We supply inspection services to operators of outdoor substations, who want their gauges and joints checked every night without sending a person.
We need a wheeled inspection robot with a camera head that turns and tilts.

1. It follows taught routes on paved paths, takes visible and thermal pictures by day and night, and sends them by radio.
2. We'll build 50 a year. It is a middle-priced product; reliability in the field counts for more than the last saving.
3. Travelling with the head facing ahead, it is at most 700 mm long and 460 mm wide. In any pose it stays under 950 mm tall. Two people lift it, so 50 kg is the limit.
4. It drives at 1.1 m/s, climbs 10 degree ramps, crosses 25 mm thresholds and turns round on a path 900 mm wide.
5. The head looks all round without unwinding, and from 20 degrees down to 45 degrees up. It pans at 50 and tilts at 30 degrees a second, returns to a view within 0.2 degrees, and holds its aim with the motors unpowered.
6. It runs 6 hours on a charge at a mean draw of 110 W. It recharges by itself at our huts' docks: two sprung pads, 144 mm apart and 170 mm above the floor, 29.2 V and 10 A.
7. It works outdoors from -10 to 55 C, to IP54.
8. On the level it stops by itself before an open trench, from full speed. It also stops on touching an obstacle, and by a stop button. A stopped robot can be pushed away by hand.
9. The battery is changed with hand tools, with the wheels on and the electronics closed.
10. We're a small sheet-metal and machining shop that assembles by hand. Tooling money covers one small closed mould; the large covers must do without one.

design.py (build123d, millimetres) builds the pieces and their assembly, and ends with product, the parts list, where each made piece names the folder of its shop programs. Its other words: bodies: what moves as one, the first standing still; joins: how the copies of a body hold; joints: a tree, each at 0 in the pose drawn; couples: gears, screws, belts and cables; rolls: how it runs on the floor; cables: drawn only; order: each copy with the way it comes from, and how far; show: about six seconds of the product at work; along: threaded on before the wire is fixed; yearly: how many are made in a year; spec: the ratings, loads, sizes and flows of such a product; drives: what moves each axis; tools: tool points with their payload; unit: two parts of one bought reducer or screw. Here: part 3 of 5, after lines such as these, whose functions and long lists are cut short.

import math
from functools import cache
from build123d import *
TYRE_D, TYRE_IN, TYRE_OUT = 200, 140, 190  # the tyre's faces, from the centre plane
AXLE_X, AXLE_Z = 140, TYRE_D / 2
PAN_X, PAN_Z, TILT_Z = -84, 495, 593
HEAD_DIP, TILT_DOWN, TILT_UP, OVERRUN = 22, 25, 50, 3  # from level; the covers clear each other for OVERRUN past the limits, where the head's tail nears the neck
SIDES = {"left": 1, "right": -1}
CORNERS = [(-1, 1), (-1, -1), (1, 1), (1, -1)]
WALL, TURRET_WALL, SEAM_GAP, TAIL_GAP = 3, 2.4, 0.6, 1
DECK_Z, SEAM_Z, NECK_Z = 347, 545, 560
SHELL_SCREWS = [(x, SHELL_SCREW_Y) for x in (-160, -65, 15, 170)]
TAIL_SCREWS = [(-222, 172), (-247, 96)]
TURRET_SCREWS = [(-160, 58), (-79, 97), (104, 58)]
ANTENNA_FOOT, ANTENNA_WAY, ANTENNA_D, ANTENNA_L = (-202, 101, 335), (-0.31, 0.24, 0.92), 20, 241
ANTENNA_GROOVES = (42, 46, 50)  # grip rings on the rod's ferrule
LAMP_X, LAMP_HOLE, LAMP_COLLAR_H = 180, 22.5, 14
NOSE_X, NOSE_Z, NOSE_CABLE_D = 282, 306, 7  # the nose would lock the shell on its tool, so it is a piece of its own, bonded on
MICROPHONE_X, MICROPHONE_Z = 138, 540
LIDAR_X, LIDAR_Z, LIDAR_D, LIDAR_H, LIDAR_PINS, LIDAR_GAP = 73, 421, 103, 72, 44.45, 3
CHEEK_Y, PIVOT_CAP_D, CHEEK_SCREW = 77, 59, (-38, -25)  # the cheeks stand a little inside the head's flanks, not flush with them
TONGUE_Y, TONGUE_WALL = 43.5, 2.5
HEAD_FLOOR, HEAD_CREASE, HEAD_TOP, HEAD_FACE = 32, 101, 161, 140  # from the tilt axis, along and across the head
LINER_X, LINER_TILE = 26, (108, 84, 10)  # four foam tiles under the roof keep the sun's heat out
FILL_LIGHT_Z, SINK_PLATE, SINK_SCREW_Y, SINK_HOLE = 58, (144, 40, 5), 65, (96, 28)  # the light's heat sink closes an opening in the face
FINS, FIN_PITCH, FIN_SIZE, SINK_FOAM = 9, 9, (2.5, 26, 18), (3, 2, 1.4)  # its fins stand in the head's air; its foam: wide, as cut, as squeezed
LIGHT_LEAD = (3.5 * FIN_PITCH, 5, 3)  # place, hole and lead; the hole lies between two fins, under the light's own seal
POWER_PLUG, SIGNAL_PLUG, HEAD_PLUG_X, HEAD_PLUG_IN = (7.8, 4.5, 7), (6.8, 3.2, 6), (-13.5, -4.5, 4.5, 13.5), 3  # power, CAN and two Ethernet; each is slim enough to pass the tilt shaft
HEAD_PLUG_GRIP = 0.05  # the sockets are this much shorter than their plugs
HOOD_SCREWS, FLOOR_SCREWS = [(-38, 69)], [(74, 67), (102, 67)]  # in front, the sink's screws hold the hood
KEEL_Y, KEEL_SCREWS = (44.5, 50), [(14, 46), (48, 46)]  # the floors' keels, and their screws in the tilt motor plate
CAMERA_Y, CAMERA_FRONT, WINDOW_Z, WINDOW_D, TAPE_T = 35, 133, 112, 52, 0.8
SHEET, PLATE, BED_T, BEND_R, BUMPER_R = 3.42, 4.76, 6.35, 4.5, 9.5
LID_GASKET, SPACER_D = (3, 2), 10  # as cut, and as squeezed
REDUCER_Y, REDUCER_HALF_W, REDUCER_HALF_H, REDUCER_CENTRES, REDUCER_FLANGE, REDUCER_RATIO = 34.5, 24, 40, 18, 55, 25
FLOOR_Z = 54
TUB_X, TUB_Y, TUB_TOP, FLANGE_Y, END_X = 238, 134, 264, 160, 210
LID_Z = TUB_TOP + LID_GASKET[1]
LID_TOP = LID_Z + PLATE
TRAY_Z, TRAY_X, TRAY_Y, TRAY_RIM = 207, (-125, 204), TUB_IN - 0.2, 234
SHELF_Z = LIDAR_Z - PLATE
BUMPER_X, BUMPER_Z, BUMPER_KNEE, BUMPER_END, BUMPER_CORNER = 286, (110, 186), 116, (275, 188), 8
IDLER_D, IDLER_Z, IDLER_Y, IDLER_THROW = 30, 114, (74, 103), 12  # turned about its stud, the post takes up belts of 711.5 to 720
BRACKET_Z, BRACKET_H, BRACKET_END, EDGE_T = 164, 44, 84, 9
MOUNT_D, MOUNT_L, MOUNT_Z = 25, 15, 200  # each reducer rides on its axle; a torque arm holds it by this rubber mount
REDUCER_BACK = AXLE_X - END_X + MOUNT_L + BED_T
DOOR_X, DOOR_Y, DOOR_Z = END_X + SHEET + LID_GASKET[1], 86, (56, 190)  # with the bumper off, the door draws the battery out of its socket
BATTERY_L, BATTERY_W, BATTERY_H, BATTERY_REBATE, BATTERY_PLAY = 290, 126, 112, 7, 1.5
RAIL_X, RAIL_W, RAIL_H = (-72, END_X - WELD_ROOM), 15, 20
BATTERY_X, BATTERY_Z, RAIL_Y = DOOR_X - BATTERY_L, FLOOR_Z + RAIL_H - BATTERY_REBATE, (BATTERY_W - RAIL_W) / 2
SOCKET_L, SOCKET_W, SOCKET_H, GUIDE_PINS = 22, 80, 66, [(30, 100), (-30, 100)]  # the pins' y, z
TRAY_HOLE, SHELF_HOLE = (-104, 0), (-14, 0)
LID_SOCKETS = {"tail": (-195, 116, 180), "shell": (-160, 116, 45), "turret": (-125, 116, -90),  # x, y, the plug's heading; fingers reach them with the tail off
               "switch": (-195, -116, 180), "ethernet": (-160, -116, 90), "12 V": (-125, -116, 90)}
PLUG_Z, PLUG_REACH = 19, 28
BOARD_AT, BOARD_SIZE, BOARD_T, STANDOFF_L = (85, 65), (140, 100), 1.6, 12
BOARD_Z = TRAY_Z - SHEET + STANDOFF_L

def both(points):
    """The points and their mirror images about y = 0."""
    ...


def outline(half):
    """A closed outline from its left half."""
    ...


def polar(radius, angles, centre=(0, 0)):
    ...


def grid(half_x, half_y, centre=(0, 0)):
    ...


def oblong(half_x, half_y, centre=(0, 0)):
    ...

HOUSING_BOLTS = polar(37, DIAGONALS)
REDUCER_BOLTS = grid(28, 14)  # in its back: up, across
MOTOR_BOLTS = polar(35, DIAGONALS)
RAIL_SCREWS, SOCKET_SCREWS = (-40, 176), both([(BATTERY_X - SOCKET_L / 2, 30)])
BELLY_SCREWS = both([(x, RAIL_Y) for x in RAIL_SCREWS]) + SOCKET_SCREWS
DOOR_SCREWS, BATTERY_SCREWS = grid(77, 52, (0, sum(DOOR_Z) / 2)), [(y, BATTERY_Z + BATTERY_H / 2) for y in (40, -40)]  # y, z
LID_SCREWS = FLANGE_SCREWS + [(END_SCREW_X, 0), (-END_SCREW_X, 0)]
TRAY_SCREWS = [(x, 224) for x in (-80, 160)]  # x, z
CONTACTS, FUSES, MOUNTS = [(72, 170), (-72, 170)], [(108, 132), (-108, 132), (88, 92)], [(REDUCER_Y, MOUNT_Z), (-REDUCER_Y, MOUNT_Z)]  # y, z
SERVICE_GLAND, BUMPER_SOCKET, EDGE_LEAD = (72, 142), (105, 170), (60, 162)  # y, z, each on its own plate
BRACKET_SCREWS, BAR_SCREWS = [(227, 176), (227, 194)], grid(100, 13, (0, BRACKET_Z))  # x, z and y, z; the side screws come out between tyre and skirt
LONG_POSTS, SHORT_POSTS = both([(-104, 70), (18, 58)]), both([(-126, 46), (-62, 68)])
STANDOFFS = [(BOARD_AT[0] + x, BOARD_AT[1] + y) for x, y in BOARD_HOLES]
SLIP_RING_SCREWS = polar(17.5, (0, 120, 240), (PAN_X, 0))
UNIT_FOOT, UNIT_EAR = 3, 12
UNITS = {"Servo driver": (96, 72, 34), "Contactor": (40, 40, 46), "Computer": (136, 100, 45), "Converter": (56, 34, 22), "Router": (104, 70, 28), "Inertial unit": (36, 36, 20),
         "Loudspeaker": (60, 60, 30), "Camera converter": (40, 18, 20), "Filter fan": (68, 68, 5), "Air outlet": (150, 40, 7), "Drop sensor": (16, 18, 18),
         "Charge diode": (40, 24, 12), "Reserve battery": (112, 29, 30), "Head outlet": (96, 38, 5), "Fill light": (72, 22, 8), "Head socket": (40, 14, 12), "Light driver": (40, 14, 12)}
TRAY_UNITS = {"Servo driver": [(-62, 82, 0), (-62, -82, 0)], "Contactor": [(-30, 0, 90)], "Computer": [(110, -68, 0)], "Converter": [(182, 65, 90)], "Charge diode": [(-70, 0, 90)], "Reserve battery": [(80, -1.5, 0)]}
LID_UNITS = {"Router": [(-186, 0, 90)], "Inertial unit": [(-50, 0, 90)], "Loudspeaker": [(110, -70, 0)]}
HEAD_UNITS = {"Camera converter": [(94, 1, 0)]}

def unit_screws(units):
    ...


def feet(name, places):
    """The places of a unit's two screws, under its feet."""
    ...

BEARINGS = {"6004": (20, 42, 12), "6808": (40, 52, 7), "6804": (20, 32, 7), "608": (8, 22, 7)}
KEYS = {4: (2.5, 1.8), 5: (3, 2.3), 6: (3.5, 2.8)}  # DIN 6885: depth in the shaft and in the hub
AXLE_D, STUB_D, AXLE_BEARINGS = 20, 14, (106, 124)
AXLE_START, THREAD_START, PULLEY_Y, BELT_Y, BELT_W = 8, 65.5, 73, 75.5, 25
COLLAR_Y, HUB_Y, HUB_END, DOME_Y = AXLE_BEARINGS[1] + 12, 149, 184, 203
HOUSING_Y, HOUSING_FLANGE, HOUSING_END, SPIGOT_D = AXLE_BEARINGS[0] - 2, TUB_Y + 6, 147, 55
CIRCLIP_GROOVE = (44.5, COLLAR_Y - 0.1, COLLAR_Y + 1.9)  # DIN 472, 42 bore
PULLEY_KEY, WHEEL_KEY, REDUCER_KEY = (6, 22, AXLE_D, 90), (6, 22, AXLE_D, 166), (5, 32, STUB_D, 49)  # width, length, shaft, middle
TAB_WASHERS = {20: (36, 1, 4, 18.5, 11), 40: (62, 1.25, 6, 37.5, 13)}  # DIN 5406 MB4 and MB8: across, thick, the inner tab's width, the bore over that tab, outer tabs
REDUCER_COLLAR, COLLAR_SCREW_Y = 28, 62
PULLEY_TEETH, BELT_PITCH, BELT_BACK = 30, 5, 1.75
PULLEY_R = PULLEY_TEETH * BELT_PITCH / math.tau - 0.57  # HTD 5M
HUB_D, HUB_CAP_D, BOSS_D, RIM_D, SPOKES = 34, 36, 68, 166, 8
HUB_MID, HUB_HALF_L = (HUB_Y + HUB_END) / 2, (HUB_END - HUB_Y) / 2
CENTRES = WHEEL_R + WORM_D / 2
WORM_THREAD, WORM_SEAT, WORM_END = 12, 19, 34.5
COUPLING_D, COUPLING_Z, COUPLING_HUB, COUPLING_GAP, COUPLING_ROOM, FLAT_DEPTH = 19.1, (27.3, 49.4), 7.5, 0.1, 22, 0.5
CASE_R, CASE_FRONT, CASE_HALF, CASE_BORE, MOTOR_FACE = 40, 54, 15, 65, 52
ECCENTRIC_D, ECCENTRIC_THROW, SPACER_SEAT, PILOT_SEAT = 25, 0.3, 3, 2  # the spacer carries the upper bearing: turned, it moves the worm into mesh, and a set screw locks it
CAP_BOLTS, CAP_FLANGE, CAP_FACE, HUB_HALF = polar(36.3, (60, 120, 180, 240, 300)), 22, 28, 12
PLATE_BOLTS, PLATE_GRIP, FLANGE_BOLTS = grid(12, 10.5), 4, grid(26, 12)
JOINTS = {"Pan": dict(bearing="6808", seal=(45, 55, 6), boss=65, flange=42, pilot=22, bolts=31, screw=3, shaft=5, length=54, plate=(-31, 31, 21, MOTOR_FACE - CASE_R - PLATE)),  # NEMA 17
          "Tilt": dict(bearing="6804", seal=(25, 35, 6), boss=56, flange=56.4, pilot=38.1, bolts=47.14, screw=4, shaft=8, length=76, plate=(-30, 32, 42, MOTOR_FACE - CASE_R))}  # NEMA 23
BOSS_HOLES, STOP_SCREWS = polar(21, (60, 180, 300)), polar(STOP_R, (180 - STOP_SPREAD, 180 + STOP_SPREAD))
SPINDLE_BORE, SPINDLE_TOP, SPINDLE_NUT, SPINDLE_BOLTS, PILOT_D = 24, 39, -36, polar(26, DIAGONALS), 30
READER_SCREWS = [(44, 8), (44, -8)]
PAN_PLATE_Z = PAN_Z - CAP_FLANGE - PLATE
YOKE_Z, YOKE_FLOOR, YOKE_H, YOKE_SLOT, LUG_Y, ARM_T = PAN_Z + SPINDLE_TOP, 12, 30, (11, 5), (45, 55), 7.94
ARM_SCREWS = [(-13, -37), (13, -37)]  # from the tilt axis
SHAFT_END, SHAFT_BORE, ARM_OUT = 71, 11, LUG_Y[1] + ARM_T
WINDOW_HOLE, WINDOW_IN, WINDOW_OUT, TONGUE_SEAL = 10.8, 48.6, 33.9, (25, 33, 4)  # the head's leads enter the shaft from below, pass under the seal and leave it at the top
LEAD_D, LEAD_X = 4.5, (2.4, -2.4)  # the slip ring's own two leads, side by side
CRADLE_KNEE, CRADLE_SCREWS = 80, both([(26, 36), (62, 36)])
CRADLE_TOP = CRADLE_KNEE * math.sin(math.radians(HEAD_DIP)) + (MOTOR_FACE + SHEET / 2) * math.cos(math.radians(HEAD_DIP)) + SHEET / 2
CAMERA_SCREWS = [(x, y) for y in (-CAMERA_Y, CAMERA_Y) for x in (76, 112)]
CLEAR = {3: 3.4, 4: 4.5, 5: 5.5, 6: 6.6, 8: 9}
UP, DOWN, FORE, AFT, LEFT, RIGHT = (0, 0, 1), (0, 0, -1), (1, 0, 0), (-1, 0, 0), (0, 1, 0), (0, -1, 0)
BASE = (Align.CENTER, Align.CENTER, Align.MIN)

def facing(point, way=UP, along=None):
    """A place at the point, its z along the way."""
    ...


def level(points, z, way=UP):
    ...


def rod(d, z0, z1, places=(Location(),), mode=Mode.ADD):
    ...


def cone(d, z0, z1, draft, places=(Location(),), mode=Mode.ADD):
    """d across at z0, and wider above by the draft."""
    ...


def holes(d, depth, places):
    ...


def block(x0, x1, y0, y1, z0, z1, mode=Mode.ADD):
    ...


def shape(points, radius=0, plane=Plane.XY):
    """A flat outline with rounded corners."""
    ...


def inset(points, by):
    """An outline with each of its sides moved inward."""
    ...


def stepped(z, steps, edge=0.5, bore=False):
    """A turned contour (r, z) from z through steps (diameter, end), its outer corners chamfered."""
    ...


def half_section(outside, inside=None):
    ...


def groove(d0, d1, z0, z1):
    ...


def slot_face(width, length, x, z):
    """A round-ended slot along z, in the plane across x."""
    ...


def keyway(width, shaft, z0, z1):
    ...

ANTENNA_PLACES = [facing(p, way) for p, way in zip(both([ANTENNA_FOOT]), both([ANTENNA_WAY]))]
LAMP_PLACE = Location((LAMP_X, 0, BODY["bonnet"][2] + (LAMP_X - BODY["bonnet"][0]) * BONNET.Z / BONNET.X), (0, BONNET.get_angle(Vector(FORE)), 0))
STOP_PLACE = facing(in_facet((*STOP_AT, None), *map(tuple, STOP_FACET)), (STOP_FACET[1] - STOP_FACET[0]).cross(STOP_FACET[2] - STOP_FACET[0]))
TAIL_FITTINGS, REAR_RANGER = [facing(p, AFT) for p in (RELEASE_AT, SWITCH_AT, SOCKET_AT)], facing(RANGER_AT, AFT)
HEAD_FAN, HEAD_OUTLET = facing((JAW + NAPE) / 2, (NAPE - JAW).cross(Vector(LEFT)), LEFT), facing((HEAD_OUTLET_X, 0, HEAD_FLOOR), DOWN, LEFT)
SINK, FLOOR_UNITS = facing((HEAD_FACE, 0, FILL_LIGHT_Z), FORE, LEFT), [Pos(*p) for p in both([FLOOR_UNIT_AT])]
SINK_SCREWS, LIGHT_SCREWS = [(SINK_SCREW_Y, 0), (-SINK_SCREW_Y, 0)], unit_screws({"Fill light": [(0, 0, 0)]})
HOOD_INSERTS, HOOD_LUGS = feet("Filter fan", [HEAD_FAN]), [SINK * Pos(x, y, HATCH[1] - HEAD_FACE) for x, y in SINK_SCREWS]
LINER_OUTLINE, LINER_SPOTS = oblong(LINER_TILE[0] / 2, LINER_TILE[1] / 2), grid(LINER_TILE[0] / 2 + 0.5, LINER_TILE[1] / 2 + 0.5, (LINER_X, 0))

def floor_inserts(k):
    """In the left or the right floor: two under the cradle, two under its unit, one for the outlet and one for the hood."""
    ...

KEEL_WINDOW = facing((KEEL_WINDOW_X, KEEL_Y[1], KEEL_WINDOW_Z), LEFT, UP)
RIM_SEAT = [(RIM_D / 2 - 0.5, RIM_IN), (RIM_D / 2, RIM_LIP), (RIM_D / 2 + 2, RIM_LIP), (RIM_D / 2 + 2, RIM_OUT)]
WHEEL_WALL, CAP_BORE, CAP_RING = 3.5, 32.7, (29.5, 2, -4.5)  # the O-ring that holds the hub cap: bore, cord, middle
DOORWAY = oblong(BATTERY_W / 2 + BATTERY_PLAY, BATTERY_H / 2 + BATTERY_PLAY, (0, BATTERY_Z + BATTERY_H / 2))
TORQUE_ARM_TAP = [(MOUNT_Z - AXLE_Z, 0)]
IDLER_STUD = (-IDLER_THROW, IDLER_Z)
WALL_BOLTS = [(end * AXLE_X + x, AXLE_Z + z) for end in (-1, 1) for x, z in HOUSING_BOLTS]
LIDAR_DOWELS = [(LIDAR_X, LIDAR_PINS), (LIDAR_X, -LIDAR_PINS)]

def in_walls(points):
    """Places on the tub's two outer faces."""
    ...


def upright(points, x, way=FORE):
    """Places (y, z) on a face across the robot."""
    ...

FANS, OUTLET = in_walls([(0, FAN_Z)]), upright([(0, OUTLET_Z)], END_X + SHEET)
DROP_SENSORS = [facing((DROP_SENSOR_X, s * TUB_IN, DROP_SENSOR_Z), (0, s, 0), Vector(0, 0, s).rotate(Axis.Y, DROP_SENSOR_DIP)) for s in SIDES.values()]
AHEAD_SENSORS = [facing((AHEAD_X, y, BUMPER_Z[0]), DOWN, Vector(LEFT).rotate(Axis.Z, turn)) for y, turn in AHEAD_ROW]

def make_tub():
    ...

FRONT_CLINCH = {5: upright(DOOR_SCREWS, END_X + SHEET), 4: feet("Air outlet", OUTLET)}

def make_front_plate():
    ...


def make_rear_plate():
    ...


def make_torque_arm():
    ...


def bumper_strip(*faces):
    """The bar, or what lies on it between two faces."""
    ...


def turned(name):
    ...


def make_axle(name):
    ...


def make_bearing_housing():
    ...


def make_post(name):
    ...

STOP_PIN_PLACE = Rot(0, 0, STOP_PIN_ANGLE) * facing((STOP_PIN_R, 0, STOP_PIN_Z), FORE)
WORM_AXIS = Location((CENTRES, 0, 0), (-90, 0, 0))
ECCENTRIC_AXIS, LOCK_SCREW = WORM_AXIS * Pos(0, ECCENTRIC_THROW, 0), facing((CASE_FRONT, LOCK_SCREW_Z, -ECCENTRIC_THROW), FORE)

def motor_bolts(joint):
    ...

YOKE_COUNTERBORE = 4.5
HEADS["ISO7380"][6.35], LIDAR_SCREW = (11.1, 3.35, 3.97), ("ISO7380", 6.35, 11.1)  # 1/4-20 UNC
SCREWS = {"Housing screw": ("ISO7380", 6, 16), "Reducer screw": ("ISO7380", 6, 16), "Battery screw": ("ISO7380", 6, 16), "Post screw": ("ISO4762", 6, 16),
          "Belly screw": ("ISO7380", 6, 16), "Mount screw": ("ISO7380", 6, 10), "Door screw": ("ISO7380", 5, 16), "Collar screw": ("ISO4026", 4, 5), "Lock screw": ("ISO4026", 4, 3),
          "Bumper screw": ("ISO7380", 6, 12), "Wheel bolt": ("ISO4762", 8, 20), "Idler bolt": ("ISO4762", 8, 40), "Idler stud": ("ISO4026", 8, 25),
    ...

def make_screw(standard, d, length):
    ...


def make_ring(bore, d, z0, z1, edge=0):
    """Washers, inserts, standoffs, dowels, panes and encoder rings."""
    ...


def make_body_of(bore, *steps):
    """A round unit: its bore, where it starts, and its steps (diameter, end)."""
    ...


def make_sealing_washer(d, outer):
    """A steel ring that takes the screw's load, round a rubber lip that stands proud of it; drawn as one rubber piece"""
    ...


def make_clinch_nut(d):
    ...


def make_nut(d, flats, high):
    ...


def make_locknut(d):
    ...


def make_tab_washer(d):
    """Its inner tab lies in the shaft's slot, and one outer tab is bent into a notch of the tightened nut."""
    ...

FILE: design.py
def make_race(size, outer):
    bore, d, width = BEARINGS[size]
    parting = bore + 0.32 * (d - bore)
    return make_ring(parting + 0.1, d, 0, width, 0.3) if outer else make_ring(bore, parting, 0, width, 0.3)


@cache
def make_lip_seal(bore, d, width):
    with BuildPart() as part:
        revolve(shape([(bore / 2, 1.5), (bore / 2, 2.2), (bore / 2 + 1, width), (d / 2, width), (d / 2, 0.5), (d / 2 - 0.5, 0), (d / 2 - 1.5, 0),
                       (d / 2 - 1.5, width - 1.5), (bore / 2 + 2, width - 1.5), (bore / 2 + 2, 1), (bore / 2 + 0.6, 1)], plane=Plane.XZ), Axis.Z)
    return part.part


@cache
def make_circlip():
    with BuildPart() as part:
        add(make_ring(37, CIRCLIP_GROOVE[0], CIRCLIP_GROOVE[2] - 1.75, CIRCLIP_GROOVE[2]))
        block(0, 30, -5, 5, 0, 200, Mode.SUBTRACT)
    return part.part


@cache
def make_key(width, length, shaft, z):
    with BuildPart() as part:
        extrude(slot_face(width, length, shaft / 2 - KEYS[width][0], z), width, dir=FORE)
    return part.part


@cache
def make_pulley(flanged):
    """The front pulleys have no flanges, so that they slide into the belts."""
    start, end = BELT_Y - 1, BELT_Y + BELT_W + 1
    with BuildPart() as part:
        with BuildSketch(Plane.XY.offset(start)):
            Circle(PULLEY_R)
            with PolarLocations(PULLEY_R - 0.6, PULLEY_TEETH):
                Circle(1.6, mode=Mode.SUBTRACT)
        extrude(amount=end - start)
        rod(53 if flanged else 38, PULLEY_Y, start)
        rod(53 if flanged else 38, end, end + 1.5)
        rod(26, end, AXLE_BEARINGS[0])
        rod(AXLE_D + 0.03, 0, 200, mode=Mode.SUBTRACT)
        keyway(6, AXLE_D, 0, 200)
    return part.part


@cache
def make_belt():
    """Round both pulleys and under the idler; it has teeth all round, drawn only on the free lower run"""
    drop, sides = AXLE_Z - IDLER_Z, []
    for off in (BELT_BACK, 0):
        r, small = PULLEY_R + off, IDLER_D / 2 + BELT_BACK - off
        slope = math.asin((r + small) / math.hypot(AXLE_X, drop)) - math.atan2(-drop, AXLE_X)
        leave, meet = (AXLE_X - r * math.sin(slope), r * math.cos(slope)), (small * math.sin(slope), -drop - small * math.cos(slope))
        flip = lambda p: (-p[0], p[1])
        with BuildSketch(Plane.XZ) as side:
            with BuildLine():
                Line((-AXLE_X, -r), (AXLE_X, -r))
                ThreePointArc(flip(meet), (0, -drop - small), meet)
                for hand in (tuple, flip):
                    ThreePointArc(hand((AXLE_X, -r)), hand((AXLE_X + r, 0)), hand(leave))
                    Line(hand(leave), hand(meet))
            make_face()
        sides.append(side.sketch)
    with BuildPart() as part:
        extrude(sides[0] - sides[1], BELT_W / 2, both=True)
        rod(3, -BELT_W / 2, BELT_W / 2, [facing((x, 0, 0.5 - PULLEY_R), LEFT) for x in range(20 - AXLE_X, AXLE_X - 19, BELT_PITCH)])
    return part.part


@cache
def make_tyre():
    r, middle = TYRE_D / 2, (TYRE_IN + TYRE_OUT) / 2
    with BuildPart() as part:
        with BuildSketch(Plane.XZ) as section:
            Polygon((RIM_D / 2 + 4, TYRE_IN), (r, TYRE_IN), (r, TYRE_OUT), (RIM_D / 2 + 4, TYRE_OUT), *[(x, z + HUB_MID) for x, z in RIM_SEAT[::-1]], align=None)
            fillet(section.vertices().group_by(Axis.X)[-1], 5)
            with Locations(*[(r, middle + y) for y in (-12, 0, 12)]):
                Rectangle(5, 2, mode=Mode.SUBTRACT)
        revolve(axis=Axis.Z)
        with BuildSketch(Plane.XY.offset(TYRE_IN)) as sipes:
            with PolarLocations(r, 48, start_angle=3.75):
                Rectangle(4, 1.6)
        shoulder = extrude(sipes.sketch, 13, mode=Mode.PRIVATE)
        add([shoulder, Pos(0, 0, TYRE_OUT - TYRE_IN - 13) * shoulder], mode=Mode.SUBTRACT, clean=False)
    return part.part


INPUT_AXIS, OUTPUT_AXIS = [Pos(-REDUCER_CENTRES, 0, 0)], [facing((0, 0, 0), LEFT)]
MOTOR_LENGTH, MOTOR_FLANGE = 102, 7
SET_SCREW = facing((0, 0, COUPLING_HUB / 2), FORE)
TORQUE_ARM = facing((REDUCER_BACK, 0, 0), AFT, UP)
ARM_BOLTS = [TORQUE_ARM * Pos(x, y) for x, y in REDUCER_BOLTS]
COLLAR_SCREW = facing((REDUCER_COLLAR / 2, 0, COLLAR_SCREW_Y - REDUCER_Y), FORE)


@cache
def make_reducer_case():
    with BuildPart() as part:
        extrude(shape(outline([(REDUCER_BACK, REDUCER_HALF_W), (38, REDUCER_HALF_W)]), 2), REDUCER_HALF_H, both=True)
        rod(44, 0, REDUCER_FLANGE, INPUT_AXIS)
        extrude(shape(oblong(30, 30, (-REDUCER_CENTRES, 0)), 4, Plane.XY.offset(REDUCER_FLANGE)), -8)
        rod(25.1, -40, 40, OUTPUT_AXIS, Mode.SUBTRACT)
        rod(37, -11, 11, OUTPUT_AXIS, Mode.SUBTRACT)
        rod(13.1, 15.4, 24, INPUT_AXIS, Mode.SUBTRACT)
        rod(20.1, 23.9, REDUCER_FLANGE, INPUT_AXIS, Mode.SUBTRACT)
        rod(50, REDUCER_FLANGE - 3, REDUCER_FLANGE, INPUT_AXIS, Mode.SUBTRACT)
        holes(4, 8, [INPUT_AXIS[0] * p for p in level(MOTOR_BOLTS, REDUCER_FLANGE)])
        holes(6, 12, ARM_BOLTS)
    return part.part


@cache
def make_reducer_output():
    with BuildPart() as part:
        rod(25, -REDUCER_HALF_W - 1, REDUCER_HALF_W + 1)
        rod(REDUCER_COLLAR, REDUCER_HALF_W + 0.3, THREAD_START - REDUCER_Y)
        rod(36.8, -10.9, 10.9)
        rod(STUB_D, -40, 40, mode=Mode.SUBTRACT)
        keyway(5, STUB_D, -40, 40)
        holes(4, 6, [COLLAR_SCREW])
    return part.part


@cache
def make_rubber_mount():
    """Rubber between two steel plates, with a stud and a tapped hole; drawn as one piece"""
    with BuildPart() as part:
        add(make_body_of(0, -6, (6, 0), (MOUNT_D, MOUNT_L)))
        holes(6, 7, [Pos(0, 0, MOUNT_L)])
    return part.part


@cache
def make_reducer_input():
    with BuildPart() as part:
        rod(13, 15.5, 24)
        rod(20, 24, REDUCER_FLANGE - 4)
        rod(14, REDUCER_FLANGE - 30, REDUCER_FLANGE, mode=Mode.SUBTRACT)
        keyway(5, 14, REDUCER_FLANGE - 27, REDUCER_FLANGE)
    return part.part


@cache
def make_stator(flange, length, pilot, pilot_h, shaft, core, bolts, hole, ear):
    """A square-frame motor, its face on z = 0 and its shaft toward -z; the corners are relieved behind ears of that thickness; without ears its face is tapped."""
    with BuildPart() as part:
        extrude(shape(oblong(flange / 2, flange / 2), 3), length)
        rod(pilot, -pilot_h, 0)
        if ear:
            with Locations(*[(x * 1.15, y * 1.15, ear) for x, y in grid(bolts, bolts)]):
                Box(16, 16, length, align=BASE, mode=Mode.SUBTRACT)
        rod(hole, 0, ear or 4.5, level(grid(bolts, bolts), 0), Mode.SUBTRACT)
        rod(shaft + 0.06, -pilot_h, 0.7 * length + 0.1, mode=Mode.SUBTRACT)
        rod(core + 0.6, 7.9, 0.6 * length + 0.1, mode=Mode.SUBTRACT)
    return part.part


@cache
def make_rotor(length, shaft, core, reach, key=0):
    with BuildPart() as part:
        rod(shaft, -reach, 0.7 * length)
        rod(core, 8, 0.6 * length)
        if key:
            block(0, shaft / 2 + 2, -key / 2, key / 2, 3 - reach, -6)
        else:
            block(shaft / 2 - FLAT_DEPTH, shaft, -shaft, shaft, -reach, -2, Mode.SUBTRACT)
    return part.part


def make_stepper(joint, moving):
    size = JOINTS[joint]
    core = round(0.55 * size["flange"])
    if moving:
        return make_rotor(size["length"], size["shaft"], core, 10)
    return make_stator(size["flange"], size["length"], size["pilot"], 1.6, size["shaft"], core, size["bolts"] / 2, *((CLEAR[4], 5) if joint == "Tilt" else (3, 0)))


@cache
def make_coupling_hub(shaft):
    with BuildPart() as part:
        add(make_ring(shaft, COUPLING_D, 0, COUPLING_HUB))
        block(-COUPLING_D, COUPLING_D, -2, 2, COUPLING_HUB, COUPLING_HUB + 2.5)
        rod(COUPLING_D, 0, 20, mode=Mode.INTERSECT)
        rod(4, 0, COUPLING_D, [SET_SCREW], Mode.SUBTRACT)
    return part.part


@cache
def make_coupling_disc():
    start, end = COUPLING_Z[0] + COUPLING_HUB + COUPLING_GAP, COUPLING_Z[1] - COUPLING_HUB - COUPLING_GAP
    with BuildPart() as part:
        rod(COUPLING_D, start, end)
        block(-COUPLING_D, COUPLING_D, -2, 2, start, start + 2.6, Mode.SUBTRACT)
        block(-2, 2, -COUPLING_D, COUPLING_D, end - 2.6, end, Mode.SUBTRACT)
    return part.part


@cache
def make_pan_reader():
    with BuildPart() as part:
        block(29, 38, -12, 12, -9, -2)
        block(34, 49, -12, 12, -5.2, 0)
        holes(CLEAR[3], 6, level(READER_SCREWS, 0))
    return part.part


@cache
def make_tilt_reader():
    with BuildPart() as part:
        add(make_ring(33, 50, 0, 5))
        holes(CLEAR[3], 5, level(BOSS_HOLES, 5))
    return part.part


@cache
def make_slip_ring():
    with BuildPart() as part:
        add(make_body_of(0, 0, (44, 3), (22, 42)))
        rod(8.06, 12, 42, mode=Mode.SUBTRACT)
        rod(12.2, 15.9, 38.1, mode=Mode.SUBTRACT)
        holes(CLEAR[3], 3, level([(x - PAN_X, y) for x, y in SLIP_RING_SCREWS], 3))
    return part.part


@cache
def make_unit(name):
    """A cased unit with a foot at each end; those that run warm are finned."""
    length, width, high = UNITS[name]
    with BuildPart() as part:
        extrude(shape(oblong(length / 2, width / 2), 3), high)
        block(-length / 2 - UNIT_EAR, length / 2 + UNIT_EAR, -width / 3, width / 3, 0, UNIT_FOOT)
        holes(CLEAR[4], UNIT_FOOT, level(polar((length + UNIT_EAR) / 2, (0, 180)), UNIT_FOOT))
        if name in ("Computer", "Servo driver", "Converter"):
            with Locations((0, 0, high)), GridLocations(1, 8, 1, width // 8 - 1):
                Box(length, 4, 10, mode=Mode.SUBTRACT)
        if name == "Loudspeaker":
            cone(20, high - 12, high, 54, mode=Mode.SUBTRACT)
        if name == "Fill light":
            holes(14, 1.5, level([(x, 0) for x in (-22, 0, 22)], high))
        if name == "Head socket":
            for x, (long, *section) in zip(HEAD_PLUG_X, [POWER_PLUG] + 3 * [SIGNAL_PLUG]):
                add(Pos(x, 0, high - HEAD_PLUG_IN) * make_head_plug(long - HEAD_PLUG_GRIP, *section), mode=Mode.SUBTRACT)
        if name == "Drop sensor":
            holes(10, 1, [facing((0, width / 2, high - 7), LEFT)])
    return part.part

@cache
def make_louvred(name):
    """A fan or an outlet behind its louvres; the filter mat and the fan's blades are not drawn"""
    length, width, high = UNITS[name]
    with BuildPart() as part:
        add(make_unit(name))
        if name == "Filter fan":
            extrude(shape(oblong(30, 30), 3), -28)
            rod(57, -28, 0, mode=Mode.SUBTRACT)
            rod(24, -26, 0)
        with GridLocations(1, 6, 1, (width - 8) // 6):
            Box(length - 12, 3.5, 2 * high, align=BASE, mode=Mode.SUBTRACT)
    return part.part


GUIDES, PACK_THREADS = upright(GUIDE_PINS, BATTERY_X), upright(BATTERY_SCREWS, DOOR_X)


@cache
def make_battery():
    """Its rebates run on the rails, and its back takes the socket's guide pins."""
    with BuildPart() as part:
        extrude(shape(inset(DOORWAY, BATTERY_PLAY), 3, Plane.YZ.offset(BATTERY_X)), BATTERY_L)
        with Locations(*[(BATTERY_X, s * RAIL_Y, BATTERY_Z) for s in SIDES.values()]):
            Box(2 * BATTERY_L, RAIL_W + 1, BATTERY_REBATE, align=BASE, mode=Mode.SUBTRACT)
        rod(10.4, 0, 18, GUIDES, Mode.SUBTRACT)
        holes(6, 14, PACK_THREADS)
    return part.part


@cache
def make_battery_socket():
    with BuildPart() as part:
        block(BATTERY_X - SOCKET_L, BATTERY_X - 0.5, -SOCKET_W / 2, SOCKET_W / 2, FLOOR_Z, FLOOR_Z + SOCKET_H)
        rod(10, -1, 10, GUIDES)
        cone(10, 10, 16, -20, GUIDES)
        holes(6, 14, level(SOCKET_SCREWS, FLOOR_Z, DOWN))
    return part.part


@cache
def make_lidar():
    with BuildPart() as part:
        revolve(half_section(stepped(0, [(LIDAR_D, 19), (LIDAR_D - 1, LIDAR_H)], 1)), Axis.Z)
        holes(LIDAR_SCREW[1], 7.1, [facing((0, 0, 0), DOWN)])
        holes(4.1, 6, level([(0, LIDAR_PINS), (0, -LIDAR_PINS)], 0, DOWN))
    return part.part


@cache
def make_camera(length, width, high, lens):
    """A camera block on z = 0, its lens ending at CAMERA_FRONT."""
    eye = [facing((CAMERA_FRONT, 0, WINDOW_Z - CRADLE_TOP), FORE)]
    with BuildPart() as part:
        block(CAMERA_FRONT - length, CAMERA_FRONT - 14, -width / 2, width / 2, 0, high)
        rod(lens, -14, 0, eye)
        holes(lens - 8, 2, eye)
        holes(4, 8, level([(x, 0) for x, _ in CAMERA_SCREWS[:2]], 0, DOWN))
    return part.part


@cache
def make_lamp():
    with BuildPart() as part:
        with BuildSketch(Plane.XZ):
            with BuildLine():
                Polyline((0, 25), (0, -28), (11, -28), (11, 0), (20, 0), (20, 5))
                RadiusArc((20, 5), (0, 25), -20)
            make_face()
        revolve(axis=Axis.Z)
    return part.part


@cache
def make_antenna_base():
    """A spring inside its smooth sleeve lets the rod give way to a knock; it is drawn solid"""
    return make_body_of(0, -18, (16, 0), (19, 4), (17, 32), (12, 41))


@cache
def make_antenna():
    with BuildPart() as part:
        revolve(half_section(stepped(32, [(18, 56), (ANTENNA_D, ANTENNA_L)], 1)), Axis.Z)
        rod(12, 32, 42, mode=Mode.SUBTRACT)
        for z in ANTENNA_GROOVES:
            groove(17, ANTENNA_D, z, z + 1.5)
    return part.part


@cache
def make_stop_button():
    with BuildPart() as part:
        revolve(half_section([(11, -36), (11, 0), (14.5, 0), (14.5, 7), (10, 7), (10, 12), (20, 14), (20, 20), (16, 24), (8, 25)]), Axis.Z)
    return part.part


@cache
def make_main_switch():
    with BuildPart() as part:
        add(make_body_of(0, -34, (22, 0), (29, 4)))
        block(-3, 3, -13, 13, 4, 14)
    return part.part


@cache
def make_safety_edge():
    return bumper_strip(-BED_T / 2, -BED_T / 2 - EDGE_T)


@cache
def make_gland():
    with BuildPart() as part:
        add(make_body_of(6.5, -8, (12, 0), (13, 5), (15, 19)))
        add(make_nut(6.5, 15, 3))
    return part.part


def make_grommet(hole, sheet):
    return make_body_of(hole - 5, -2, (hole + 4, 0), (hole, sheet), (hole + 6, sheet + 2))


@cache
def make_angle_plug():
    with BuildPart() as part:
        rod(18, 3, PLUG_Z + 7)
        rod(12, 0, PLUG_REACH, [facing((0, 0, PLUG_Z), FORE)])
        rod(12, 3, 12.5, mode=Mode.SUBTRACT)
    return part.part


@cache
def make_head_plug(length, width, high):
    """A crimp housing with a key rib; it holds by friction, and its contacts are not drawn"""
    with BuildPart() as part:
        block(-length / 2, length / 2, -width / 2, width / 2 - 0.6, 0, high)
        block(-1, 1, 0, width / 2, 0, high)
    return part.part


@cache
def make_spindle_grommet():
    """It fills the spindle's mouth up to the yoke's cable way, so that rain runs off; the leads bend its holes toward that way."""
    with BuildPart() as part:
        add(make_body_of(0, -4, (SPINDLE_BORE + 0.6, 0), (PILOT_D - 1, 2)))
        rod(LEAD_D, -8, 8, [Location((x, 1.8, 0), (-25, 0, 0)) for x in LEAD_X], Mode.SUBTRACT)
    return part.part


@cache
def make_o_ring(bore, cord):
    with BuildPart() as part:
        Torus((bore + cord) / 2, cord / 2)
    return part.part


@cache
def make_lug():
    with BuildPart() as part:
        rod(15, 0, 1)
        block(-3, 3, 0, 15, 0, 1)
        rod(6, 0, 12, level([(0, 15)], 0))
        rod(8.4, 0, 1, mode=Mode.SUBTRACT)
    return part.part


@cache
def make_window_liner():
    """A slit grommet, put round the leads and pushed into a window of the tilt shaft or the keel."""
    with BuildPart() as part:
        rod(WINDOW_HOLE + 0.3, 8, TONGUE_SEAL[0] / 2)
        rod(LEAD_D, 0, 20, [Pos(x, 0, 0) for x in LEAD_X], Mode.SUBTRACT)
    return part.part


# ================================================================ where the copies stand
HERE = [Location()]
AXLES = [Location((end * AXLE_X, 0, AXLE_Z), (-90 * s, 0, 0)) for end, s in CORNERS]
IDLERS = [Location((0, 0, IDLER_Z), (-90 * s, 0, 0)) for s in SIDES.values()]
REDUCERS = [Pos(-AXLE_X, s * REDUCER_Y, AXLE_Z) for s in SIDES.values()]
MOTORS = [p * Pos(-REDUCER_CENTRES, 0, REDUCER_FLANGE) for p in REDUCERS]
PAN, TILT = [Location((PAN_X, 0, PAN_Z), (0, 0, -90))], [Location((PAN_X, 0, TILT_Z), (90, 0, 0))]
NECK, HEAD_AT = [Pos(PAN_X, 0, TILT_Z)], [Location((PAN_X, 0, TILT_Z), (0, HEAD_DIP, 0))]
WORMS = [p * WORM_AXIS for p in PAN + TILT]
SHAFT = [TILT[0] * Rot(0, 0, 180)]
FLIP = Rot(180, 0, 0)
FACES, BEHIND = [Location(), FLIP], Pos(0, 0, -SHEET) * FLIP
QUARTER = Rot(0, 0, 90)
COUPLING_HUBS = [worm * end for worm in WORMS for end in (Pos(0, 0, COUPLING_Z[0]), Pos(0, 0, COUPLING_Z[1]) * QUARTER * FLIP)]  # on worm and motor; pan, then tilt
HUB_BORES = [bore for size in JOINTS.values() for bore in (8, size["shaft"])]
CONTACT_PLACES = [facing((-END_X, y, z), AFT) for y, z in CONTACTS]
GLANDS, FUSE_PLACES, MOUNT_PLACES = (upright([(-y, z) for y, z in points], -END_X - SHEET, AFT) for points in ([SERVICE_GLAND], FUSES, MOUNTS[::-1]))
UNDER_FLOOR, ON_DOOR = level(BELLY_SCREWS, FLOOR_Z - SHEET, DOWN), upright(BATTERY_SCREWS, DOOR_X + PLATE)
PANEL_SOCKETS = [Location((x, y, LID_TOP), (0, 0, turn)) for x, y, turn in LID_SOCKETS.values()] + [facing((END_X + SHEET, *BUMPER_SOCKET), FORE, UP)]
UNDER_POSTS = level(LONG_POSTS, LID_Z, DOWN)
WINDOWS = [HEAD_AT[0] * facing((HEAD_FACE, y, WINDOW_Z), FORE) for y in (-CAMERA_Y, CAMERA_Y)]


def on(frames, *places):
    """Each place in each frame; a number is a height along the frame's z."""
    places = [p for item in places for p in (item if isinstance(item, list) else [item])]
    return [frame * (p if isinstance(p, Location) else Pos(0, 0, p)) for frame in frames for p in places]


def standing(spots, z):
    return [Location((x, y, z), (0, 0, turn)) for x, y, turn in spots]


NUT_SEATS = {20: on(AXLES, Pos(0, 0, PULLEY_Y) * FLIP) + on(SHAFT, ARM_OUT), 40: on(PAN, Pos(0, 0, SPINDLE_NUT) * FLIP)}
HEAD_PLUGS = on(on(HEAD_AT, FLOOR_UNITS[0]), level([(x, 0) for x in HEAD_PLUG_X], UNITS["Head socket"][2] - HEAD_PLUG_IN))
LIGHT = on([SINK], SINK_PLATE[2])
LOTS = {  # fasteners that serve in several places
    "Clinch nut M4": {"tray": level(unit_screws(TRAY_UNITS), TRAY_Z - SHEET, DOWN), "cradle": on(HEAD_AT, level(unit_screws(HEAD_UNITS), CRADLE_TOP - SHEET, DOWN)),
                      "fans": on(feet("Filter fan", FANS), BEHIND), "outlet": on(FRONT_CLINCH[4], BEHIND)},
    "Unit screw": {where: on(places, UNIT_FOOT) for where, places in {
        "tray": level(unit_screws(TRAY_UNITS), TRAY_Z), "lid": level(unit_screws(LID_UNITS), LID_TOP), "cradle": on(HEAD_AT, level(unit_screws(HEAD_UNITS), CRADLE_TOP)),
        "tub": feet("Filter fan", FANS) + feet("Air outlet", OUTLET), "bumper": feet("Drop sensor", DROP_SENSORS + AHEAD_SENSORS), "floors": on(HEAD_AT, feet("Head socket", FLOOR_UNITS)),
        "head outlet": on(HEAD_AT, feet("Head outlet", [HEAD_OUTLET])), "head fan": on(HEAD_AT, feet("Filter fan", [HEAD_FAN])), "light": on(HEAD_AT, feet("Fill light", LIGHT))}.items()},
    "Insert M4": {"turret": level(both(TURRET_SCREWS), DECK_Z, DOWN),
                  **{f"{side} floor": on(HEAD_AT, floor_inserts(k)) for k, side in enumerate(SIDES)},
                  "hood": on(HEAD_AT, level(both(HOOD_SCREWS), HEAD_FLOOR + WALL, DOWN), HOOD_INSERTS)}}

PLACES = {
    **{name: [place for places in lots.values() for place in places] for name, lots in LOTS.items()},
    "Tub": HERE,
    "Front plate": HERE,
    "Rear plate": [Rot(0, 0, 180)],
    "Clinch nut M6": on(in_walls(WALL_BOLTS), BEHIND),
    "Clinch nut M5": level(LID_SCREWS, LID_TOP) + on(in_walls(TRAY_SCREWS), Pos(0, 0, TRAY_Y - SHEET - TUB_Y) * FLIP) + on(FRONT_CLINCH[5], BEHIND),
    "Torque arm": on(REDUCERS, TORQUE_ARM),
    "Rubber mount": on(on(REDUCERS, TORQUE_ARM), level(TORQUE_ARM_TAP, BED_T)),
    "Mount screw": on(MOUNT_PLACES, 1),
    "Collar screw": on(AXLES[:2], facing((STUB_D / 2 - KEYS[5][0] + 5 + SCREWS["Collar screw"][2], 0, COLLAR_SCREW_Y), FORE)),
    "Reducer case": REDUCERS,
    "Reducer output": on(AXLES[:2], REDUCER_Y),
    "Reducer input": on(REDUCERS, INPUT_AXIS),
    "Drive motor stator": MOTORS,
    "Drive motor rotor": MOTORS,
    "Drive motor screw": on(MOTORS, level(MOTOR_BOLTS, MOTOR_FLANGE)),
    "Sealing washer M6": UNDER_FLOOR + MOUNT_PLACES + ON_DOOR + UNDER_POSTS,
    "Reducer screw": on(REDUCERS, on(ARM_BOLTS, BED_T)),
    "Bearing housing": AXLES,
    "Housing screw": on(AXLES, level(HOUSING_BOLTS, HOUSING_FLANGE)),
    "Axle bearing outer ring": on(AXLES, *AXLE_BEARINGS),
    "Axle bearing inner ring": on(AXLES, *AXLE_BEARINGS),
    "Bearing spacer": AXLES,
    "Circlip": AXLES,
    "Axle seal": on(AXLES, HOUSING_END - 7),
    "Rear axle": AXLES[:2],
    "Front axle": AXLES[2:],
    "Axle key": on(AXLES, 0, WHEEL_KEY[3] - PULLEY_KEY[3]),
    "Reducer key": AXLES[:2],
    "Rear pulley": AXLES[:2],
    "Front pulley": AXLES[2:],
    "Tab washer MB4": NUT_SEATS[20],
    "Locknut M20": on(NUT_SEATS[20], TAB_WASHERS[20][1]),
    "Belt": [Pos(0, s * (BELT_Y + BELT_W / 2), AXLE_Z) for s in SIDES.values()],
    "Idler post": on(IDLERS, Pos(-IDLER_THROW / 2, 0, IDLER_Y[1])),
    "Idler sleeve": IDLERS,
    "Idler roller": IDLERS,
    "Idler bolt": on(IDLERS, Pos(0, 0, IDLER_Y[0]) * FLIP),
    "Idler stud": on(in_walls([IDLER_STUD]), 11.5),
    "Sealing washer M8": in_walls([IDLER_STUD]),
    "Idler nut": on(in_walls([IDLER_STUD]), 1),
    "Wheel hub": on(AXLES, HUB_MID),
    "Wheel": on(AXLES, HUB_MID),
    "Tyre": AXLES,
    "Hub washer": on(AXLES, HUB_END),
    "Wheel bolt": on(AXLES, HUB_END + 3),
    "Hub cap": on(AXLES, DOME_Y),
    "Cap ring": on(AXLES, DOME_Y + CAP_RING[2]),
    "Contact insulator": CONTACT_PLACES,
    "Charging contact": CONTACT_PLACES,
    "Insulating washer": on(CONTACT_PLACES, FLIP),
    "Contact nut": on(CONTACT_PLACES, FLIP * Pos(0, 0, 2)),
    "Contact lug": [facing((8.8 - END_X, y, z), FORE, LEFT) for y, z in CONTACTS],
    "Lug nut": on(CONTACT_PLACES, FLIP * Pos(0, 0, 9.8)),
    "Cable gland": GLANDS,
    "Gland nut": on(GLANDS, BEHIND),
    "Bumper bracket": HERE,
    "Right bumper bracket": HERE,
    "Bumper bar": HERE,
    "Sensor ledge": [Pos(0, 0, BUMPER_Z[0])],
    "Safety edge": HERE,
    "Bumper screw": upright(BAR_SCREWS, BUMPER_X - BED_T, AFT) + in_walls(BRACKET_SCREWS),
    "Drop sensor": DROP_SENSORS + AHEAD_SENSORS,
    "Battery rail": level([(0, s * RAIL_Y) for s in SIDES.values()], FLOOR_Z),
    "Battery socket": HERE,
    "Belly screw": on(UNDER_FLOOR, 1),
    "Battery": HERE,
    "Battery door": upright([(0, 0)], DOOR_X),
    "Door gasket": upright([(0, 0)], DOOR_X - LID_GASKET[0]),
    "Door screw": upright(DOOR_SCREWS, DOOR_X + PLATE),
    "Battery screw": on(ON_DOOR, 1),
    "Filter fan": FANS,
    "Air outlet": OUTLET,
    "Tray": HERE,
    "Sealing washer M5": in_walls(TRAY_SCREWS),
    "Tray screw": on(in_walls(TRAY_SCREWS), 1),
    "Tray grommet": level([TRAY_HOLE], TRAY_Z - SHEET),
    "Standoff": level(STANDOFFS, TRAY_Z - SHEET),
    "Power board": [Pos(*BOARD_AT, BOARD_Z)],
    "Board screw": level(STANDOFFS, BOARD_Z + BOARD_T),
    "Servo driver": standing(TRAY_UNITS["Servo driver"], TRAY_Z),
    "Contactor": standing(TRAY_UNITS["Contactor"], TRAY_Z),
    "Main fuse": FUSE_PLACES[:1],
    "Board fuse": FUSE_PLACES[1:2],
    "Charge fuse": FUSE_PLACES[2:],
    "Charge diode": standing(TRAY_UNITS["Charge diode"], TRAY_Z),
    "Reserve battery": standing(TRAY_UNITS["Reserve battery"], TRAY_Z),
    "Computer": standing(TRAY_UNITS["Computer"], TRAY_Z),
    "Converter": standing(TRAY_UNITS["Converter"], TRAY_Z),
    "Router": standing(LID_UNITS["Router"], LID_TOP),
    "Inertial unit": standing(LID_UNITS["Inertial unit"], LID_TOP),
    "Loudspeaker": standing(LID_UNITS["Loudspeaker"], LID_TOP),
    "Camera converter": on(HEAD_AT, standing(HEAD_UNITS["Camera converter"], CRADLE_TOP)),
    "Lid gasket": [Pos(0, 0, TUB_TOP)],
    "Gasket spacer": level(LID_SCREWS, TUB_TOP) + FRONT_CLINCH[5],
    "Lid": [Pos(0, 0, LID_Z)],
    "Lid screw": level(LID_SCREWS, TUB_TOP - SHEET, DOWN),
    "Panel socket": PANEL_SOCKETS,
    "Angle plug": PANEL_SOCKETS,
    "Long post": level(LONG_POSTS, LID_TOP),
    "Shelf": [Pos(0, 0, SHELF_Z)],
    "Shelf grommet": level([SHELF_HOLE], SHELF_Z),
    "Short post": level(SHORT_POSTS, LIDAR_Z),
    "Post screw": on(UNDER_POSTS, 1) + level(LONG_POSTS, LIDAR_Z) + level(SHORT_POSTS, SHELF_Z, DOWN) + level(SHORT_POSTS, PAN_PLATE_Z + PLATE),
    "Lidar dowel": level(LIDAR_DOWELS, SHELF_Z),
    "Lidar": [Pos(LIDAR_X, 0, LIDAR_Z)],
    "Lidar screw": level([(LIDAR_X, 0)], SHELF_Z, DOWN),
    "Slip ring stator": [Pos(PAN_X, 0, LIDAR_Z)],
    "Slip ring rotor": [Pos(PAN_X, 0, LIDAR_Z)],
    "Slip ring bush": [Pos(PAN_X, 0, LIDAR_Z)],
    "Slip ring screw": level(SLIP_RING_SCREWS, LIDAR_Z + 3),
    "Pan plate": [Pos(0, 0, PAN_PLATE_Z)],
    "Gear case": PAN + TILT,
    "Pan bearing cap": on(PAN, FACES),
    "Pan bearing outer ring": on(on(PAN, FACES), HUB_HALF),
    "Pan bearing inner ring": on(on(PAN, FACES), HUB_HALF),
    "Pan seal": on(on(PAN, FACES), CAP_FLANGE),
    "Pan worm wheel": PAN,
    "Pan motor plate": on(WORMS[:1], CASE_R),
    "Pan motor stator": on(WORMS[:1], MOTOR_FACE),
    "Pan motor rotor": on(WORMS[:1], Pos(0, 0, MOTOR_FACE) * QUARTER),
    "Pan sleeve": PAN,
    "Tilt bearing cap": on(TILT, FACES),
    "Tilt bearing outer ring": on(on(TILT, FACES), HUB_HALF),
    "Tilt bearing inner ring": on(on(TILT, FACES), HUB_HALF),
    "Tilt seal": on(on(TILT, FACES), CAP_FLANGE),
    "Tilt worm wheel": SHAFT,
    "Tilt motor plate": on(WORMS[1:], CASE_R),
    "Tilt motor stator": on(WORMS[1:], MOTOR_FACE),
    "Tilt motor rotor": on(WORMS[1:], Pos(0, 0, MOTOR_FACE) * QUARTER),
    "Tilt sleeve": TILT,
    "Worm": WORMS,
    "Worm bearing outer ring": on(WORMS, -WORM_SEAT - 7, WORM_SEAT),
    "Worm bearing inner ring": on(WORMS, -WORM_SEAT - 7, WORM_SEAT),
    "Coupling hub 8": [p for p, bore in zip(COUPLING_HUBS, HUB_BORES) if bore == 8],
    "Coupling hub 5": [p for p, bore in zip(COUPLING_HUBS, HUB_BORES) if bore == 5],
    "Coupling disc": WORMS,
    "Set screw": [p * SET_SCREW * Pos(0, 0, bore / 2 - FLAT_DEPTH + SCREWS["Set screw"][2]) for p, bore in zip(COUPLING_HUBS, HUB_BORES)],
    "Worm spacer": on(PAN + TILT, ECCENTRIC_AXIS),
    "Lock screw": on(PAN + TILT, LOCK_SCREW * Pos(0, 0, CENTRES + (ECCENTRIC_D - 0.03) / 2 + SCREWS["Lock screw"][2] - CASE_FRONT)),
    "Cap screw": on(PAN + on(TILT, FACES), level(CAP_BOLTS, CAP_FLANGE)),
    "Pan plate screw": on(PAN, level(CAP_BOLTS, -CAP_FLANGE - PLATE, DOWN)),
    "Motor plate screw": on(WORMS, level(PLATE_BOLTS, CASE_R + PLATE_GRIP)),
    "Pan motor flange": on(WORMS[:1], MOTOR_FACE - PLATE),
    "Pan motor screw": on(WORMS[:1], level(motor_bolts("Pan"), MOTOR_FACE - PLATE + 0.09, DOWN)),
    "Flange screw": on(WORMS[:1], level(FLANGE_BOLTS, MOTOR_FACE)),
    "Tilt motor screw": on(WORMS[1:], level(motor_bolts("Tilt"), MOTOR_FACE + 5)),
    "Pan spindle": PAN,
    "Spindle grommet": [Pos(PAN_X, 0, YOKE_Z + 3)],
    "Wheel key": on(PAN, Pos(10, 0, 0)) + SHAFT,
    "Tab washer MB8": NUT_SEATS[40],
    "Locknut M40": on(NUT_SEATS[40], TAB_WASHERS[40][1]),
    "Pan encoder ring": on(PAN, SPINDLE_NUT + 1.5),
    "Pan encoder head": on(PAN, -CAP_FLANGE - PLATE),
    "Tilt encoder ring": on(TILT, CAP_FACE + 1),
    "Tilt encoder head": on(TILT, CAP_FACE),
    "Encoder screw": on(PAN, level(READER_SCREWS, -CAP_FLANGE - PLATE - 5.2, DOWN)) + on(TILT, level(BOSS_HOLES, CAP_FACE + 5)),
    "Yoke base": [Pos(PAN_X, 0, YOKE_Z)],
    "Yoke screw": on(PAN, level(SPINDLE_BOLTS, SPINDLE_TOP + YOKE_FLOOR - YOKE_COUNTERBORE)),
    "Yoke arm": on(TILT, -ARM_OUT, LUG_Y[1]),
    "Arm screw": on(TILT, level(ARM_SCREWS, -ARM_OUT, DOWN), level(ARM_SCREWS, ARM_OUT)),
    "Tilt shaft": SHAFT,
    "Window liner": on(NECK, Pos(0, WINDOW_OUT, 0), Pos(0, WINDOW_IN, 0) * FLIP) + on(HEAD_AT, KEEL_WINDOW * Pos(0, 0, -TONGUE_SEAL[0] / 2)),
    "Arm key": SHAFT,
    "Stop pin": on(SHAFT, STOP_PIN_PLACE),
    "Tilt buffer": on(SHAFT, STOP_PIN_PLACE),
    "Stop screw": on(TILT, level(STOP_SCREWS, -CAP_FACE, DOWN)),
    "Cradle": HEAD_AT,
    "Zoom camera": on(HEAD_AT, Pos(0, -CAMERA_Y, CRADLE_TOP)),
    "Thermal camera": on(HEAD_AT, Pos(0, CAMERA_Y, CRADLE_TOP)),
    "Left head floor": HEAD_AT,
    "Right head floor": HEAD_AT,
    "Tongue seal": on(on(TILT, FACES[::-1]), Pos(0, 0, TONGUE_Y) * FLIP),
    "Head outlet": on(HEAD_AT, HEAD_OUTLET),
    "Head fan": on(HEAD_AT, HEAD_FAN),
    "Head socket": on(HEAD_AT, FLOOR_UNITS[0]),
    "Power plug": HEAD_PLUGS[:1],
    "Signal plug": HEAD_PLUGS[1:],
    "Light driver": on(HEAD_AT, FLOOR_UNITS[1]),
    "Seam gasket": HEAD_AT,
    "Hatch gasket": HEAD_AT,
    "Light sink": on(HEAD_AT, SINK),
    "Sink gasket": on(HEAD_AT, on([SINK], -SINK_FOAM[2])),
    "Sink screw": on(HEAD_AT, on([SINK], level(SINK_SCREWS, SINK_PLATE[2]))),
    "Fill light": on(HEAD_AT, LIGHT),
    "Light grommet": on(HEAD_AT, on([SINK], Pos(-LIGHT_LEAD[0], 0))),
    "Roof liner": on(HEAD_AT, [Pos(x, y, HEAD_TOP - WALL - LINER_TILE[2]) for x, y in LINER_SPOTS]),
    "Keel screw": on(NECK, [facing((x, s * KEEL_Y[1], z), (0, s, 0)) for s in SIDES.values() for x, z in KEEL_SCREWS]),
    "Head hood": HEAD_AT,
    "Window tape": WINDOWS,
    "Glass window": WINDOWS[:1],
    "Germanium window": WINDOWS[1:],
    "Head screw": on(NECK, level(CRADLE_SCREWS, MOTOR_FACE + SHEET)) + on(HEAD_AT, level(CAMERA_SCREWS, CRADLE_TOP - SHEET, DOWN), level(both(FLOOR_SCREWS), CRADLE_TOP), level(both(HOOD_SCREWS), HEAD_FLOOR, DOWN)),
    "Left neck cover": NECK,
    "Right neck cover": NECK,
    "Cheek screw": on(TILT, level([CHEEK_SCREW], -ARM_OUT - 4, DOWN), level([CHEEK_SCREW], ARM_OUT + 4)),
    "Pivot cap": on(TILT, FACES[::-1]),
    "Main shell": HERE,
    "Shell bracket": [Location((x, 0, 0), (0, 0, 0 if y > 0 else 180)) for x, y in both(SHELL_SCREWS)],
    "Sensor nose": HERE,
    "Tail cover": HERE,
    "Insert M5": level(both(SHELL_SCREWS) + both(TAIL_SCREWS), LID_TOP, DOWN),
    "Shell washer": level(both(SHELL_SCREWS) + both(TAIL_SCREWS), LID_Z, DOWN),
    "Shell screw": level(both(SHELL_SCREWS) + both(TAIL_SCREWS), LID_Z - 1.2, DOWN),
    "Turret cover": HERE,
    "Turret screw": level(both(TURRET_SCREWS), DECK_Z - WALL, DOWN),
    "Microphone": [facing((MICROPHONE_X, 0, MICROPHONE_Z), FORE)],
    "Ultrasonic sensor": [facing((NOSE_X, 0, NOSE_Z), FORE), REAR_RANGER],
    "Antenna socket": ANTENNA_PLACES,
    "Antenna": ANTENNA_PLACES,
    "Panel nut M16": on(ANTENNA_PLACES + TAIL_FITTINGS[2:], Pos(0, 0, -WALL) * FLIP) + on(PANEL_SOCKETS[:-1], Pos(0, 0, -PLATE) * FLIP) + on(PANEL_SOCKETS[-1:], BEHIND),
    "Lamp collar": [LAMP_PLACE],
    "Status lamp": on([LAMP_PLACE], LAMP_COLLAR_H),
    "Panel nut M22": on([LAMP_PLACE, STOP_PLACE] + TAIL_FITTINGS[:2], Pos(0, 0, -WALL) * FLIP) + on(FUSE_PLACES, BEHIND),
    "Stop button": [STOP_PLACE],
    "Release button": TAIL_FITTINGS[:1],
    "Main switch": TAIL_FITTINGS[1:2],
    "Service socket": TAIL_FITTINGS[2:],
}

if __name__ == "__main__":
    assembly = Compound(children=[
        *[at * make_tub() for at in PLACES["Tub"]],  # Tub
        *[at * make_front_plate() for at in PLACES["Front plate"]],  # Front plate
        *[at * make_rear_plate() for at in PLACES["Rear plate"]],  # Rear plate
        *[at * make_clinch_nut(6) for at in PLACES["Clinch nut M6"]],  # Clinch nut M6
        *[at * make_clinch_nut(5) for at in PLACES["Clinch nut M5"]],  # Clinch nut M5
        *[at * make_clinch_nut(4) for at in PLACES["Clinch nut M4"]],  # Clinch nut M4
        *[at * make_torque_arm() for at in PLACES["Torque arm"]],  # Torque arm

        *[at * make_rubber_mount() for at in PLACES["Rubber mount"]],  # Rubber mount
        *[at * make_screw(*SCREWS["Mount screw"]) for at in PLACES["Mount screw"]],  # Mount screw
        *[at * make_screw(*SCREWS["Collar screw"]) for at in PLACES["Collar screw"]],  # Collar screw
        *[at * make_reducer_case() for at in PLACES["Reducer case"]],  # Reducer case
        *[at * make_reducer_output() for at in PLACES["Reducer output"]],  # Reducer output
        *[at * make_reducer_input() for at in PLACES["Reducer input"]],  # Reducer input
        *[at * make_stator(60, MOTOR_LENGTH, 50, 3, 14, 32, MOTOR_BOLTS[0][0], CLEAR[4], MOTOR_FLANGE) for at in PLACES["Drive motor stator"]],  # Drive motor stator
        *[at * make_rotor(MOTOR_LENGTH, 14, 32, 30, 5) for at in PLACES["Drive motor rotor"]],  # Drive motor rotor
        *[at * make_screw(*SCREWS["Drive motor screw"]) for at in PLACES["Drive motor screw"]],  # Drive motor screw
        *[at * make_sealing_washer(6, 11) for at in PLACES["Sealing washer M6"]],  # Sealing washer M6
        *[at * make_screw(*SCREWS["Reducer screw"]) for at in PLACES["Reducer screw"]],  # Reducer screw
        *[at * make_bearing_housing() for at in PLACES["Bearing housing"]],  # Bearing housing
        *[at * make_screw(*SCREWS["Housing screw"]) for at in PLACES["Housing screw"]],  # Housing screw
        *[at * make_race("6004", True) for at in PLACES["Axle bearing outer ring"]],  # Axle bearing outer ring
        *[at * make_race("6004", False) for at in PLACES["Axle bearing inner ring"]],  # Axle bearing inner ring
        *[at * turned("Bearing spacer") for at in PLACES["Bearing spacer"]],  # Bearing spacer
        *[at * make_circlip() for at in PLACES["Circlip"]],  # Circlip
        *[at * make_lip_seal(25, 42, 7) for at in PLACES["Axle seal"]],  # Axle seal
        *[at * make_axle("Rear axle") for at in PLACES["Rear axle"]],  # Rear axle
        *[at * make_axle("Front axle") for at in PLACES["Front axle"]],  # Front axle
        *[at * make_key(*PULLEY_KEY) for at in PLACES["Axle key"]],  # Axle key
        *[at * make_key(*REDUCER_KEY) for at in PLACES["Reducer key"]],  # Reducer key
        *[at * make_pulley(True) for at in PLACES["Rear pulley"]],  # Rear pulley
        *[at * make_pulley(False) for at in PLACES["Front pulley"]],  # Front pulley
        *[at * make_tab_washer(20) for at in PLACES["Tab washer MB4"]],  # Tab washer MB4
        *[at * make_locknut(20) for at in PLACES["Locknut M20"]],  # Locknut M20
        *[at * make_belt() for at in PLACES["Belt"]],  # Belt
        *[at * make_post("Idler post") for at in PLACES["Idler post"]],  # Idler post
